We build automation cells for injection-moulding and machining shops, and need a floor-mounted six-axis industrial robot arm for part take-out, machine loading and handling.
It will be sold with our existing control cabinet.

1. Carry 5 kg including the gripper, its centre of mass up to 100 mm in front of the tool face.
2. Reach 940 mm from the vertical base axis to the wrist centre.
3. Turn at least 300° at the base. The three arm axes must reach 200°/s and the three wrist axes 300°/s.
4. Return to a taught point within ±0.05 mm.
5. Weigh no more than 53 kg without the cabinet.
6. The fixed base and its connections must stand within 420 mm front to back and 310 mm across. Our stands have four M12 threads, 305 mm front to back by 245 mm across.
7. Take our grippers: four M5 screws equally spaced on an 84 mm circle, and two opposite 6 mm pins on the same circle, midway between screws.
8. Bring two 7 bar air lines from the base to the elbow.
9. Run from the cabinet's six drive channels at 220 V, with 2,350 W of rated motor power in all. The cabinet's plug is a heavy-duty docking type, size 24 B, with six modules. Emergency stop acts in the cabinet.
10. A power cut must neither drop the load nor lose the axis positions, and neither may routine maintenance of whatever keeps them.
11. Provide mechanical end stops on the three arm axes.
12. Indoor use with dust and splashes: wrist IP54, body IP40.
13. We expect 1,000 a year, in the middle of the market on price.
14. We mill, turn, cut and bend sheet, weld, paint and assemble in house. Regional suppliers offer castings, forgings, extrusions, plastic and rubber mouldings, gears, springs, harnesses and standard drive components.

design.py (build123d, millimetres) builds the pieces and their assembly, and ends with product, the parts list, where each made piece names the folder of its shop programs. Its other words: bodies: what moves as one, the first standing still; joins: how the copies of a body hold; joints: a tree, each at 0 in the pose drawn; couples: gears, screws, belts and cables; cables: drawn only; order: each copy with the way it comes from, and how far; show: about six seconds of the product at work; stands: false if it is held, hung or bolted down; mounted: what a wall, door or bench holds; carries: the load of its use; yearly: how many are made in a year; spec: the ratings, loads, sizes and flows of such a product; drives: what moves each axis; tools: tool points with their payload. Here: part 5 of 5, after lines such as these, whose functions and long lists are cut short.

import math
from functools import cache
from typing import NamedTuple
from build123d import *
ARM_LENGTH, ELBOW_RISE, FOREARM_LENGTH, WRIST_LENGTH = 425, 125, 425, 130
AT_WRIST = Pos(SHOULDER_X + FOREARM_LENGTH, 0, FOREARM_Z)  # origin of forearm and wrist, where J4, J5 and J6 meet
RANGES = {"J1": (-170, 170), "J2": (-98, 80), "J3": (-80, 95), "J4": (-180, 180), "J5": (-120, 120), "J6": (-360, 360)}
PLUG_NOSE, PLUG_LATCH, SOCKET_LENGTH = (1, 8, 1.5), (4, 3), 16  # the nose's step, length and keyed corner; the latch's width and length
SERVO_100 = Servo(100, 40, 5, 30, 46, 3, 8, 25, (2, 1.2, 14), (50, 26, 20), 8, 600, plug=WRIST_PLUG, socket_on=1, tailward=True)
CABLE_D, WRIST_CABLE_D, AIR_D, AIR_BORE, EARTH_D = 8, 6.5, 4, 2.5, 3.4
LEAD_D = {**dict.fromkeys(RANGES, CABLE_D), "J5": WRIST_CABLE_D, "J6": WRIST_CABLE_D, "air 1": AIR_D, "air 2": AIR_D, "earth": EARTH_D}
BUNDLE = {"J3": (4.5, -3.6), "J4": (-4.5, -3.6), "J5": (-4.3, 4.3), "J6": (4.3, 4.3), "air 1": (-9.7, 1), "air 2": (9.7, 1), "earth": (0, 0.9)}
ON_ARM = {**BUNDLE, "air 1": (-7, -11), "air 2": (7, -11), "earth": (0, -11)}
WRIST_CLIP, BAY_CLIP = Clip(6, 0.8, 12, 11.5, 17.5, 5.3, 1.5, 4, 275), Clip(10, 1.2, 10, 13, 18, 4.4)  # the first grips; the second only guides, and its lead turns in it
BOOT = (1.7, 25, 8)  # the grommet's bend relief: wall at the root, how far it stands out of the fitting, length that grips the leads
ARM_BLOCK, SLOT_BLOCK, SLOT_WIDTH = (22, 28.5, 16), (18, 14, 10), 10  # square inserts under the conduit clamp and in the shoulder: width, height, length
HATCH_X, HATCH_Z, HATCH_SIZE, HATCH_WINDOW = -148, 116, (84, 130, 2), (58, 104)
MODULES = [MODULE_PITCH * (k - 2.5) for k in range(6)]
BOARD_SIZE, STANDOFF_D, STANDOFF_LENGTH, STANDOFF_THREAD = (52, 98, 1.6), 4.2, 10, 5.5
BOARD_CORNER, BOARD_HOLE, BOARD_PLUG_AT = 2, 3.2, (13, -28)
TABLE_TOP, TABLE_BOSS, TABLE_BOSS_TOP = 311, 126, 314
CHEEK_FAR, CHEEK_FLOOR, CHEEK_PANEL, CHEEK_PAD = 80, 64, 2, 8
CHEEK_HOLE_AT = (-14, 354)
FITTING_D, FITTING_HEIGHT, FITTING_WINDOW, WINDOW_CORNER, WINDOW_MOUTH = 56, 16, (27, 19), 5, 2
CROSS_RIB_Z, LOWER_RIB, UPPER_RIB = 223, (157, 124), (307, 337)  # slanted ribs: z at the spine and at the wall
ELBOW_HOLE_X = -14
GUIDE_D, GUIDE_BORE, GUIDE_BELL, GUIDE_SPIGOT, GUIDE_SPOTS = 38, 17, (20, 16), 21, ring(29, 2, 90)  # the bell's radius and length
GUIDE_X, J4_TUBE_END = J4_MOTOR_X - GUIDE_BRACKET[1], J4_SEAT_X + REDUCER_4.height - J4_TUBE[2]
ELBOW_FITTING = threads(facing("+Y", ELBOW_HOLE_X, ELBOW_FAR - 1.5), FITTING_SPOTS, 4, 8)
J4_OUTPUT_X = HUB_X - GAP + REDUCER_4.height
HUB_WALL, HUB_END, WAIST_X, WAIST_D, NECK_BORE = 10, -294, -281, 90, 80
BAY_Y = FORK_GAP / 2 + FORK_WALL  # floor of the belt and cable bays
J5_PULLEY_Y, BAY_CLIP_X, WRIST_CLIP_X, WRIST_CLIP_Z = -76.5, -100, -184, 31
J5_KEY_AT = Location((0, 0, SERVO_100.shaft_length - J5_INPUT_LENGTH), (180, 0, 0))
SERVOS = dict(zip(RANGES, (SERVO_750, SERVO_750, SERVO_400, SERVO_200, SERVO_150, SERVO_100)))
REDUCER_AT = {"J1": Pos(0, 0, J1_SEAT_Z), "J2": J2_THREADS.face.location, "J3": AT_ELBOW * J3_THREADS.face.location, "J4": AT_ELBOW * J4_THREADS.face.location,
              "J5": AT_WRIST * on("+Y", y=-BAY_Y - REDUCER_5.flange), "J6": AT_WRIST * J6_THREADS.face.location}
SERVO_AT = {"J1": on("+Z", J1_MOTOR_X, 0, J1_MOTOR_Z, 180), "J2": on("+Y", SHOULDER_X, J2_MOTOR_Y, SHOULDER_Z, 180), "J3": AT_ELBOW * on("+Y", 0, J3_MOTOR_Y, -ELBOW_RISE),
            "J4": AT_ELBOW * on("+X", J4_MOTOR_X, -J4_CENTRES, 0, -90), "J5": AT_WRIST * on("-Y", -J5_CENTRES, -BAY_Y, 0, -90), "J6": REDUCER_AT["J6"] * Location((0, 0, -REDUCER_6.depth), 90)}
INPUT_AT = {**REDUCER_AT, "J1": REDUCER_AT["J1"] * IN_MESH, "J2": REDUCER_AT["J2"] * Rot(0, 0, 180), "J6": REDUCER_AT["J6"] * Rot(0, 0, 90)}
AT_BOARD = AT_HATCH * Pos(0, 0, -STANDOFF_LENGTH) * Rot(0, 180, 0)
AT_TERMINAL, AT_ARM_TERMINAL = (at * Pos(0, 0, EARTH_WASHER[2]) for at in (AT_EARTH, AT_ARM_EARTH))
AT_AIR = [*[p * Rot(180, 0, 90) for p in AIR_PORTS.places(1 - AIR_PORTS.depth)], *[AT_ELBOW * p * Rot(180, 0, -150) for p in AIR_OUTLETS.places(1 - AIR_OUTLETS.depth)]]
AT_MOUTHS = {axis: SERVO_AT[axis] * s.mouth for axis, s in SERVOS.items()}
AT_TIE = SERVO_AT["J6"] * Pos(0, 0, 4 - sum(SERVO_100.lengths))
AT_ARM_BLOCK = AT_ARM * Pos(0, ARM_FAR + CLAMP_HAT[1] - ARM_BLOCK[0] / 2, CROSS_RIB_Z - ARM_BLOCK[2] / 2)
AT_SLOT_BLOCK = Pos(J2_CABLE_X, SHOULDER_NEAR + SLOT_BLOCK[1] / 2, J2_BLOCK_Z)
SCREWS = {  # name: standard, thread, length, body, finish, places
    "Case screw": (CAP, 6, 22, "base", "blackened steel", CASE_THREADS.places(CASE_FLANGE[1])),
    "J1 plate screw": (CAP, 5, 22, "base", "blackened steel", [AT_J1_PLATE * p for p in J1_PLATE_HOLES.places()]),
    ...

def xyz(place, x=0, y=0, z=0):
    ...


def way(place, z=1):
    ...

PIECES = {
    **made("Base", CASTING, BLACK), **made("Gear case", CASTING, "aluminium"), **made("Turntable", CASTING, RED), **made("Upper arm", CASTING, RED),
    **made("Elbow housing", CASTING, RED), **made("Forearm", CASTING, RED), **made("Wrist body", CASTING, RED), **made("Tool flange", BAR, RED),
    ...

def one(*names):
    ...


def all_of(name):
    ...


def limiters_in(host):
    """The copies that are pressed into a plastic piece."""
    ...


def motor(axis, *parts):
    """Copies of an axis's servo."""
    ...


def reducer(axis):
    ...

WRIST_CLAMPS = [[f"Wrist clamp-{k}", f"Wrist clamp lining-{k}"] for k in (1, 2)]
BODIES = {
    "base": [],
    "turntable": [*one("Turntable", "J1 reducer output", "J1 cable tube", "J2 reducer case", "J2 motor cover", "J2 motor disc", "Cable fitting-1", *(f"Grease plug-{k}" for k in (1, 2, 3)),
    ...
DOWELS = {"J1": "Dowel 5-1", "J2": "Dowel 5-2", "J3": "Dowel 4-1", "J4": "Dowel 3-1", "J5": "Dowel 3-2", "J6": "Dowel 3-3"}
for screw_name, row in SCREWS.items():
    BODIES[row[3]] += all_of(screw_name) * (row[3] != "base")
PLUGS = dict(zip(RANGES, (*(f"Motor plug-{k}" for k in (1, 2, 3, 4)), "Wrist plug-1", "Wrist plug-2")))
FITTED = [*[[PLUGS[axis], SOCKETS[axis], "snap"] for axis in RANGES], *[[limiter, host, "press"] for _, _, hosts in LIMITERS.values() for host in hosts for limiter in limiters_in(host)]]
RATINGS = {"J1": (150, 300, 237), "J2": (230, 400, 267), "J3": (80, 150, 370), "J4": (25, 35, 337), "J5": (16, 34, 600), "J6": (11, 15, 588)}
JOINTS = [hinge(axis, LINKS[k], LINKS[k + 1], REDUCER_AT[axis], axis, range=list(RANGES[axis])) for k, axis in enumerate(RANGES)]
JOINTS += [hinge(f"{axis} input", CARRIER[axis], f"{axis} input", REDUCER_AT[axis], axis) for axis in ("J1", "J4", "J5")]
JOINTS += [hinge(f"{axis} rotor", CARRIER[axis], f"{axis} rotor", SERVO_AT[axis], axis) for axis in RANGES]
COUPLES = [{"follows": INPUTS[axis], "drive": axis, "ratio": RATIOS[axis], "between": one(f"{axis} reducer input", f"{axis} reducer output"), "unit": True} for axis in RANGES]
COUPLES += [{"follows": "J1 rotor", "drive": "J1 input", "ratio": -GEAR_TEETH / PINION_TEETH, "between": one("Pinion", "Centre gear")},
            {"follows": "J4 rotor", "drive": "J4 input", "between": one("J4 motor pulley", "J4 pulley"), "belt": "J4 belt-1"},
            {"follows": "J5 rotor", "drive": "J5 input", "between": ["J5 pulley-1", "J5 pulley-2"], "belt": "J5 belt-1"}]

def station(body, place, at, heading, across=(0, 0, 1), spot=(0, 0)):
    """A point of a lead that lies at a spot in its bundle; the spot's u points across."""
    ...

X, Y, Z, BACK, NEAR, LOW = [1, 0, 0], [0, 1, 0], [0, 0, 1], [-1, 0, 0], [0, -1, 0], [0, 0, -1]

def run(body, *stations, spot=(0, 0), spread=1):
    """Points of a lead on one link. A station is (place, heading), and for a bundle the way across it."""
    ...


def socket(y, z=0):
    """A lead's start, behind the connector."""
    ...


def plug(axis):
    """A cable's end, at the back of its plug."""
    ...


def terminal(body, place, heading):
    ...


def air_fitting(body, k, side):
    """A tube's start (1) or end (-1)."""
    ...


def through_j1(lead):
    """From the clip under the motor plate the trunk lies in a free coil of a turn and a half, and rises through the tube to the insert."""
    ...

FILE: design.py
def to_the_arm(lead):
    """Out by the cheek's boot, in a loop for J2's swing, and through the clamp in the arm's groove."""
    (x, z), groove = CHEEK_HOLE_AT, AT_ARM_BLOCK.position.Y
    return [*through_j1(lead), *run("turntable", *(((x, y, z), Y, X) for y in (CHEEK_FLOOR - 6, CHEEK_FAR - CHEEK_PANEL + BOOT_TIP)), spot=BUNDLE[lead]),
            *run("turntable", ((25, 176, 385), (1, 0.25, 0.7), (0.3, -1, -0.3)), spot=BUNDLE[lead], spread=SPREAD),
            *run("turntable", ((96, 182, 465), (0.1, -0.1, 1), (1, -0.6, 0)), spot=IN_LOOP[lead], spread=SPREAD),
            *run("upper arm", *(((0, groove, z), Z, X) for z in (LOWER_RIB[0] - 20, CROSS_RIB_Z)), spot=ON_ARM[lead])]


def to_the_elbow(lead):
    """On up the groove, in a loop for J3's swing, and into the elbow by its boot."""
    face = ELBOW_FITTING.face.origin.Y
    return [*to_the_arm(lead), *run("upper arm", ((0, AT_ARM_BLOCK.position.Y, 340), Z, X), spot=ON_ARM[lead]),
            *run("elbow", ((-8, 174, -58), Z, X), spot=IN_LOOP[lead], spread=SPREAD), *run("elbow", *(((ELBOW_HOLE_X, y, 0), NEAR, X) for y in (face + BOOT_TIP, face - 8)), spot=BUNDLE[lead]),
            *run("elbow", *IN_ELBOW[lead])]


def to_the_bay(lead, side):
    """A free loop in the elbow, through the guide and J4, and up by the far window to a clamp in the open bay. For a change of J4's belt the lead is unplugged and drawn back."""
    y, z = BAY_Y + WRIST_CLIP.centre, side * (WRIST_CLIP_Z - WRIST_CLIP.reach)
    beside = side * (WRIST_CABLE_D + 0.5) / 2
    return [*to_the_elbow(lead), *run("elbow", ((GUIDE_X - GUIDE_BELL[1], -beside, 0), X), ((J4_TUBE_END, -beside, 0), X)),
            *run("forearm", ((J4_OUTPUT_X + HUB_WALL, -beside, 0), X), ((-260, -16 - beside, z / 2), X), ((-219, 32, z), (0.1, 1, 0)),
                 *(((WRIST_CLIP_X + end * WRIST_CLIP.width / 2, y, z), X) for end in (-1, 1)))]


def from_socket(lead):
    return [*socket(MODULES[SOCKET_ORDER.index(lead)]), *run("base", *IN_BASE.get(lead, ()))]


BOOT_TIP, SPREAD = FITTING_HEIGHT + BOOT[1], 1.5  # the leads lie so much further apart in the open loops
IN_LOOP = {**BUNDLE, "air 1": (-11, -6), "air 2": (11, -6), "earth": (-3, -10)}
SOCKET_ORDER = ("J1", "J6", "J5", "J2", "J4", "J3")
IN_BASE = {"J1": [((-108, -50, 130), X)], "J6": [((-141, 15, 100), (0.1, 1, 0.1))], "J5": [((-131, 22, 103), (0.4, 1, -0.6))], "J2": [((-142, 34, 115), (0.4, 1, 0))],
           "air 1": [((-149, -3, 131), (0.8, 1, -0.6)), ((-114, 42, 92), (0.5, 1, -0.5))], "air 2": [((-160, 56, 132), (1, 0.4, -0.6))], "earth": [((-144, 46, 103), (1, 0.3, 0.4))]}
IN_ELBOW = {"J3": [((-21, 41, -28), (-0.4, 0.1, -1)), ((-16, 53, -63), (0.8, 0.1, -1)), ((4, 40, -83), (0.6, -1, -0.4))], "J4": [((-15, 11, 12), (-0.2, -1, 0))],
            "J5": [((-10, 7, 29), (-0.3, -1, 0.2)), ((-50, -21, 42), (-1, 0.1, 0.2)), ((-90, 23, 41), (-0.1, 1, -0.4)), ((-92, 58, 4), (-0.1, 0.2, -1)), ((-88, 28, -45), (0.3, -1, -0.3)),
                   ((-68, -12, -34), (1, -0.7, 0.9))],
            "J6": [((-1, -7, 30), (-0.6, -1, 0.3)), ((-49, -32, 40), (-1, 0.2, 0.2)), ((-94, 13, 49), (-0.2, 1, -0.2)), ((-99, 54, 0), (0, -0.1, -1)), ((-90, 31, -33), (0.5, -1, -0.4)),
                   ((-49, -3, -22), (1, -0.1, 0.7))],
            "air 1": [((-21, 26, 20), (0.5, -1, 1)), ((-7, 8, 37), (1, -0.7, 0.5))], "air 2": [((13, 25, 31), (0.4, -0.8, 1))]}
ROUTES = {
    "J1": [*from_socket("J1"), *plug("J1")],
    "J2": [*from_socket("J2"), *through_j1("J2"), *run("turntable", ((35, 8, 341), (1, 0.3, 0))),
           *(station("turntable", AT_SLOT_BLOCK, (0, 0, z), Z) for z in (0, SLOT_BLOCK[2])), station("turntable", AT_SLOT_BLOCK, (0, -25, 35), NEAR), *plug("J2")],
    **{axis: [*from_socket(axis), *to_the_elbow(axis), *plug(axis)] for axis in ("J3", "J4")},
    "J5": [*from_socket("J5"), *to_the_bay("J5", 1), *run("forearm", ((-160, 73, 18), (1, 0.3, -0.4)), ((-142, 70, 6), (1, -0.9, -0.8))), *plug("J5")],
    "J6": [*from_socket("J6"), *to_the_bay("J6", -1),  # in the wrist it folds beside the motor, with the slack to plug and tie it outside
           *run("forearm", ((-138, 70, -10), (1, 0, 0.4)), ((BAY_CLIP_X, BAY_Y + BAY_CLIP.centre, 0), X), ((-40, 85, 32), (1, 0.5, -0.1)), ((-14, 93, 15), (0.9, -0.3, -1)), ((0, 68, 0), NEAR)),
           *run("wrist", ((0, 52, 0), NEAR), ((26, 24, -17), (1, 0, -0.2)), ((60, 26, 8), (0.1, -0.2, 1)), ((42, 12, 34), (-1, -0.5, 0.2)), ((-34, 13, 27), (-1, -0.7, -0.4)), ((-43, -9, 11), (0.4, -1, -0.8))),
           station("wrist", AT_TIE, (0, (SERVO_100.frame + WRIST_CABLE_D) / 2 - 0.6, 0), X), *plug("J6")],
    "earth": [*socket(54, -12), *run("base", *IN_BASE["earth"]), *to_the_arm("earth"), *terminal("upper arm", AT_ARM_TERMINAL, Z)],
    **{lead: [*air_fitting("base", k, 1), *run("base", *IN_BASE[lead]), *to_the_elbow(lead), *air_fitting("elbow", k + 2, -1)] for k, lead in enumerate(("air 1", "air 2"))},
}
GREEN = "#9ab520 plastic"
CABLES = [{"d": LEAD_D[lead], "finish": "black rubber" if lead in RANGES else GREEN if lead == "earth" else "black plastic", "through": route} for lead, route in ROUTES.items()]
CABLES += [{"d": 1.6, "finish": finish, "through": [*socket(-20 + pin, -14), *run("base", ((HATCH_X - 8, -14 + pin, 60), LOW), ((HATCH_X, 30, 40 + pin), Y)),  # slack to draw the hatch
                                                   station("base", AT_BOARD, (BOARD_PLUG_AT[0] + pin, BOARD_PLUG_AT[1], BOARD_SIZE[2] + 7), Y)]}
           for finish, pin in (("red plastic", -1.25), ("black plastic", 1.25))]
CABLES += [{"d": EARTH_D, "finish": GREEN, "through": [*socket(-52, -11), *run("base", ((-152, -68, 108), (0.3, -1, 1))), *terminal("base", AT_TERMINAL, Z)]}]


def put(copies, source=None, travel=40):
    copies = one(*copies) if isinstance(copies, list) else one(copies) if copies[0] != "@" else [copies]
    return {"put": copies, "from": source, "travel": travel} if source else {"put": copies}


def drive_in(name, part=slice(None), deep=4):
    """The step that drives a set of screws, which lie so deep in their housing."""
    _, _, length, _, _, places = SCREWS[name]
    return put(all_of(name)[part], way(places[part][0]), length + deep)


def pin_in(axis):
    return put(DOWELS[axis], way(REDUCER_AT[axis]), 15)


def key_in(name, place):
    return put(name, [round(v, 3) for v in Plane(place).x_dir], 10)


def plug_in(axis, *moves):
    """The step that latches a plug in its socket; the moves lead on from there to the open."""
    return {"put": [PLUGS[axis]], "path": [way(AT_MOUTHS[axis], PLUG_NOSE[1] + 2), *moves]}


def bushed(host, source, travel=40):
    """The steps that press a plastic piece's limiters in on the bench, and put it on."""
    return {"group": host, "steps": [put(host), put(limiters_in(host), source)]}, put(f"@{host}", source, travel)


ORDER = [  # the harness goes in with the socket, and is led on, plugs first, as each link is added
    put("Base"), put("Earth washer-1", Y, 10), put("Earth terminal-1", Y, 10), drive_in("Earth screw"), drive_in("Air port screw"),
    {"put": ["Air fitting-1", "Air fitting-2"], "path": [[10, 0, 0], [0, 0, -60], [-60, 0, 0]]},  # through the connector's window
    {"group": "J1 motor", "steps": [put(motor("J1")), key_in("Key 6-1", SERVO_AT["J1"]), put("Motor O-ring-1", Z), put("J1 motor plate", Z, 60), drive_in("J1 motor screw"),
                                    put("Pinion", Z), put("Pinion washer", Z), drive_in("Pinion screw"), put("Lip seal", Z), put(["Dowel 4-2", "Dowel 4-3"], Z, 15)]},
    {"group": "J1 drive", "steps": [put("Gear case"), put("Reducer O-ring-1", Z), put(reducer("J1"), Z, 60), drive_in("J1 flange screw"), put("Centre gear", LOW, 60), drive_in("Gear screw"),
                                    put("Case O-ring", LOW), put("@J1 motor", LOW, 60), drive_in("J1 plate screw"), put("Grease nipple", LOW, 12), pin_in("J1")]},
    put("@J1 drive", Z, 240), drive_in("Case screw"),
    {"group": "socket", "steps": [put("Connector plate"), put("Connector", X), drive_in("Connector screw")]},
    plug_in("J1", [-160, 0, 0]), put("@socket", BACK), drive_in("Connector plate screw"),
    {"group": "trunk clamp", "steps": [put(["Trunk clamp", "Trunk clamp lining"]), put("Trunk insert", X)]},
    put("@trunk clamp", LOW, 200), drive_in("Trunk clip screw"),  # through the opening in the foot
    {"group": "J1 tube", "steps": [put("J1 cable tube"), put("Tube O-ring", LOW, 110)]},
    put("Outlet O-ring", Z), put("@J1 tube", Z, 130), drive_in("J1 tube screw"), put("Grease plug-1", Z, 12), put("Tube insert", Z, 20), put("Turntable", Z),
    {"put": all_of("J1 output screw"), "path": [[0, 0, 33], [0, -TABLE_BOSS, 0]]},  # under the shoulder there is 42 of headroom: a bit in a low ratchet
    put("Reducer O-ring-2", Y), put(reducer("J2")[:2], Y, 70), drive_in("J2 flange screw"), pin_in("J2"),
    {"group": "J2 motor", "steps": [put(motor("J2")), key_in("Key 6-2", SERVO_AT["J2"]), put("J2 reducer input", Y), drive_in("J2 gear screw", deep=25), put("Motor O-ring-2", Y, 70)]},
    put("@J2 motor", NEAR, 120), drive_in("J2 motor screw"), put(["Grease plug-2", "Grease plug-3"], NEAR, 12), plug_in("J2"), put("Shoulder cable block", NEAR, 20),
    put("J2 motor cover", NEAR, 130), put("J2 motor disc", NEAR, 130), drive_in("J2 disc screw"), put("Harness grommet-1", Y), *bushed("Cable fitting-1", Y, 50), drive_in("Cheek fitting screw"),
    put("Upper arm", Y), drive_in("J2 output screw"), *(put([f"{name}-{k}" for k in (2, 3, 4)], NEAR) for name in ("Buffer", "Buffer sleeve")), drive_in("Arm buffer screw"),
    put("Earth washer-2", Y, 10), put("Earth terminal-2", Y, 10), drive_in("Arm earth screw"), put("Arm cable block", Y), put("Conduit clamp", Y), drive_in("Clamp screw"),
    {"group": "J3 motor", "steps": [put(motor("J3")), key_in("Key 5-1", SERVO_AT["J3"]), put("J3 reducer input", Y), drive_in("J3 gear screw", deep=12), put("J3 motor O-ring", Y, 50)]},
    {"group": "J3 cover", "steps": [put("J3 motor cover"), put("J3 motor disc", NEAR, 150)]},
    {"group": "J4 motor", "steps": [put(motor("J4")), key_in("Key 5-2", SERVO_AT["J4"]), put("J4 motor plate", X), drive_in("J4 motor screw"), put("J4 motor pulley", X), drive_in("J4 set screw")]},
    {"group": "J4 guide", "steps": [put("Guide bracket"), put("J4 cable guide", BACK), drive_in("Guide screw")]},
    {"group": "elbow", "steps": [put("Elbow housing"), put("J3 reducer O-ring", Y), put(reducer("J3")[:2], Y, 50), drive_in("J3 flange screw"), pin_in("J3"), put("@J3 motor", NEAR, 180), drive_in("J3 motor screw"),
                                 put(["Grease plug-4", "Grease plug-5"], NEAR, 12), put(["Air fitting-3", "Air fitting-4"], LOW, 8),
                                 put(reducer("J4"), X, 50), drive_in("J4 flange screw"), pin_in("J4"), put("J4 pulley", BACK, 140), drive_in("J4 pulley screw"),
                                 put("@J4 motor", BACK, 130), {"put": ["J4 belt-1"], "in_place": "threaded"},  # the endless belts are laid on slack, then tensioned in the plates' slots
                                 {"put": ["@J4 guide"], "path": [[-1, 0, 0], [0, 10, 0], [-130, 0, 0]]}, drive_in("J4 plate screw", deep=100), drive_in("Valve pad screw"), put("Port blank", Z)]},
    put("@elbow", NEAR, 14), drive_in("J3 output screw"), plug_in("J3"), plug_in("J4", [0, 12, 0], [-90, 0, 0]), put("@J3 cover", NEAR, 160), drive_in("J3 disc screw"),
    put("Harness grommet-2", Y), *bushed("Cable fitting-2", Y, 50), drive_in("Elbow fitting screw"),
    {"group": "forearm", "steps": [put("Forearm"), put("Tube O-ring-2", BACK)]},
    put("J4 cable tube", X, 90), put("@forearm", X), drive_in("J4 output screw"), put("Lid O-ring", X, 150), put("Fork lid", X, 150), drive_in("Lid screw"),
    {"group": "wrist", "steps": [put("Wrist body"), put(["Bearing outer ring", "Bearing inner ring"], Y), put("Wrist gasket", BACK), *bushed("Wrist cap-1", BACK), drive_in("Cap screw")]},
    {"group": "J5 reducer", "steps": [put(reducer("J5")), pin_in("J5")]},
    put("@wrist", X, 120), put("@J5 reducer", NEAR, 50), drive_in("J5 flange screw"), drive_in("J5 output screw"), put("Stub axle", Y), drive_in("Stub screw"), put("Cable bush", Y),
    key_in("Key 2-2", INPUT_AT["J5"] * J5_KEY_AT), put("J5 pulley-2", NEAR), drive_in("J5 input set screw"),
    {"group": "J5 motor", "steps": [put(motor("J5")), key_in("Key 2-1", SERVO_AT["J5"]), put("J5 motor plate", NEAR), drive_in("J5 motor screw"), put("J5 pulley-1", NEAR), drive_in("J5 motor set screw")]},
    put("@J5 motor", NEAR, 130), {"put": ["J5 belt-1"], "in_place": "threaded"}, drive_in("J5 plate screw"), plug_in("J5"),
    {"group": "J6 drive", "steps": [put(motor("J6")), key_in("Key 2-3", SERVO_AT["J6"]), put(reducer("J6"), X), drive_in("J6 motor screw"), drive_in("J6 set screw", deep=25), drive_in("J6 plug screw"),
                                    plug_in("J6"), {"put": ["J6 cable tie-1"], "in_place": "tied"}]},  # before the wrist, on the lead that hangs out of its front
    put("@J6 drive", X, 150), drive_in("J6 flange screw"), pin_in("J6"), put("Tool flange", X), drive_in("Tool flange screw"),
    *(put(clamp, Y) for clamp in WRIST_CLAMPS), drive_in("Wrist clip screw"), put("Bay clamp", Y), drive_in("Bay clip screw"),
    put("Forearm gasket-1", NEAR), *bushed("Forearm cover-1", NEAR), drive_in("Forearm cover screw", slice(5)),
    put("Forearm gasket-2", Y), *bushed("Forearm cover-2", Y), drive_in("Forearm cover screw", slice(5, 10)),
    put("Elbow gasket", BACK), *bushed("Elbow cover-1", BACK), drive_in("Elbow cover screw"),
    {"group": "hood", "steps": [put("Connector hood"), put(limiters_in("Connector hood-1"), BACK), put("Hood insert", X)]},
    put("Cabinet plug", BACK), drive_in("Plug screw"), put("Cable cleat-1", BACK), put("Cable cleat-2", BACK), drive_in("Cleat screw"), put("@hood", BACK), drive_in("Hood screw"),
    {"group": "battery", "steps": [put("Battery hatch"), put([f"Standoff-{k}" for k in range(1, 5)], Y, 20), put("Battery board", NEAR), drive_in("Board screw")]},
    put("@battery", Y, 50), drive_in("Hatch screw"), put("Rating plate", NEAR), drive_in("Rating plate screw"), put("Buffer-1", Z), put("Buffer sleeve-1", Z), drive_in("J1 buffer screw"),
    put("Floor lid", LOW, 10), drive_in("Floor lid screw"),
]

product = {
    "name": "Six-axis industrial robot arm, 5 kg, 940 mm",
    "yearly": 1000,
    "pieces": PIECES,
    "bodies": BODIES,
    "joins": [*[[f"Standoff-{k}", "Battery hatch-1", "press"] for k in range(1, 5)],  # clinched into the sheet
              ["Lip seal-1", "J1 motor plate-1", "press"], ["Port blank-1", "Elbow housing-1", "glue"],
              *[[dowel, f"{axis} reducer output-1", "press"] for axis, dowel in DOWELS.items()],
              ["Harness grommet-1", "Turntable-1", "press"], ["Harness grommet-2", "Elbow housing-1", "press"], ["Bearing outer ring-1", "Wrist body-1", "press"], ["Cable bush-1", "Stub axle-1", "snap"],
              ["Tube insert-1", "J1 cable tube-1", "press"], ["Trunk insert-1", "Trunk clamp lining-1", "clamp"], ["J6 cable tie-1", *motor("J6", "encoder"), "tie"], *FITTED],
    "joints": JOINTS,
    "couples": COUPLES,
    "drives": [{"joint": axis, "by": motor(axis, "stator", "rotor"), "rated": rated, "peak": peak, "speed": speed, "brake": True} for axis, (rated, peak, speed) in RATINGS.items()],
    "tools": [{"on": "Tool flange-1", "at": xyz(AT_WRIST, WRIST_LENGTH), "payload_kg": 5}],
    "cables": CABLES,
    "order": ORDER,
    "show": [
        {"move": {"J1": -50, "J2": -35, "J3": 20, "J4": 90, "J5": -45, "J6": 90}, "seconds": 1.3},
        {"move": {"J2": -5, "J3": 10, "J4": 0, "J5": -95, "J6": 0}, "seconds": 0.9},
        {"move": {"J1": 125, "J2": 15, "J3": -20, "J6": -200}, "seconds": 1.4},
        {"move": {"J2": -50, "J3": -5, "J5": -35, "J6": 180}, "seconds": 1.1},
        {"move": {axis: 0 for axis in RANGES}, "seconds": 1.5}],
    "stands": False,
    "mounted": ["Base-1"],
    "carries": [{"on": ["Tool flange-1"], "newtons": 49}],
    "spec": {"grams": 53000, "volts": 220, "watts": sum(s.watts for s in SERVOS.values()), "ip": 40, "mates": [["Tool flange-1", "M5"]],
             "flows": [{"of": "air", "bar": 7, "in": xyz(AT_AIR[k]), "out": xyz(AT_AIR[k + 2]), "bore": AIR_BORE} for k in (0, 1)],
             "loads": [{"joint": axis, "newton_metres": peak} for axis, (_, peak, _) in RATINGS.items()]},
}
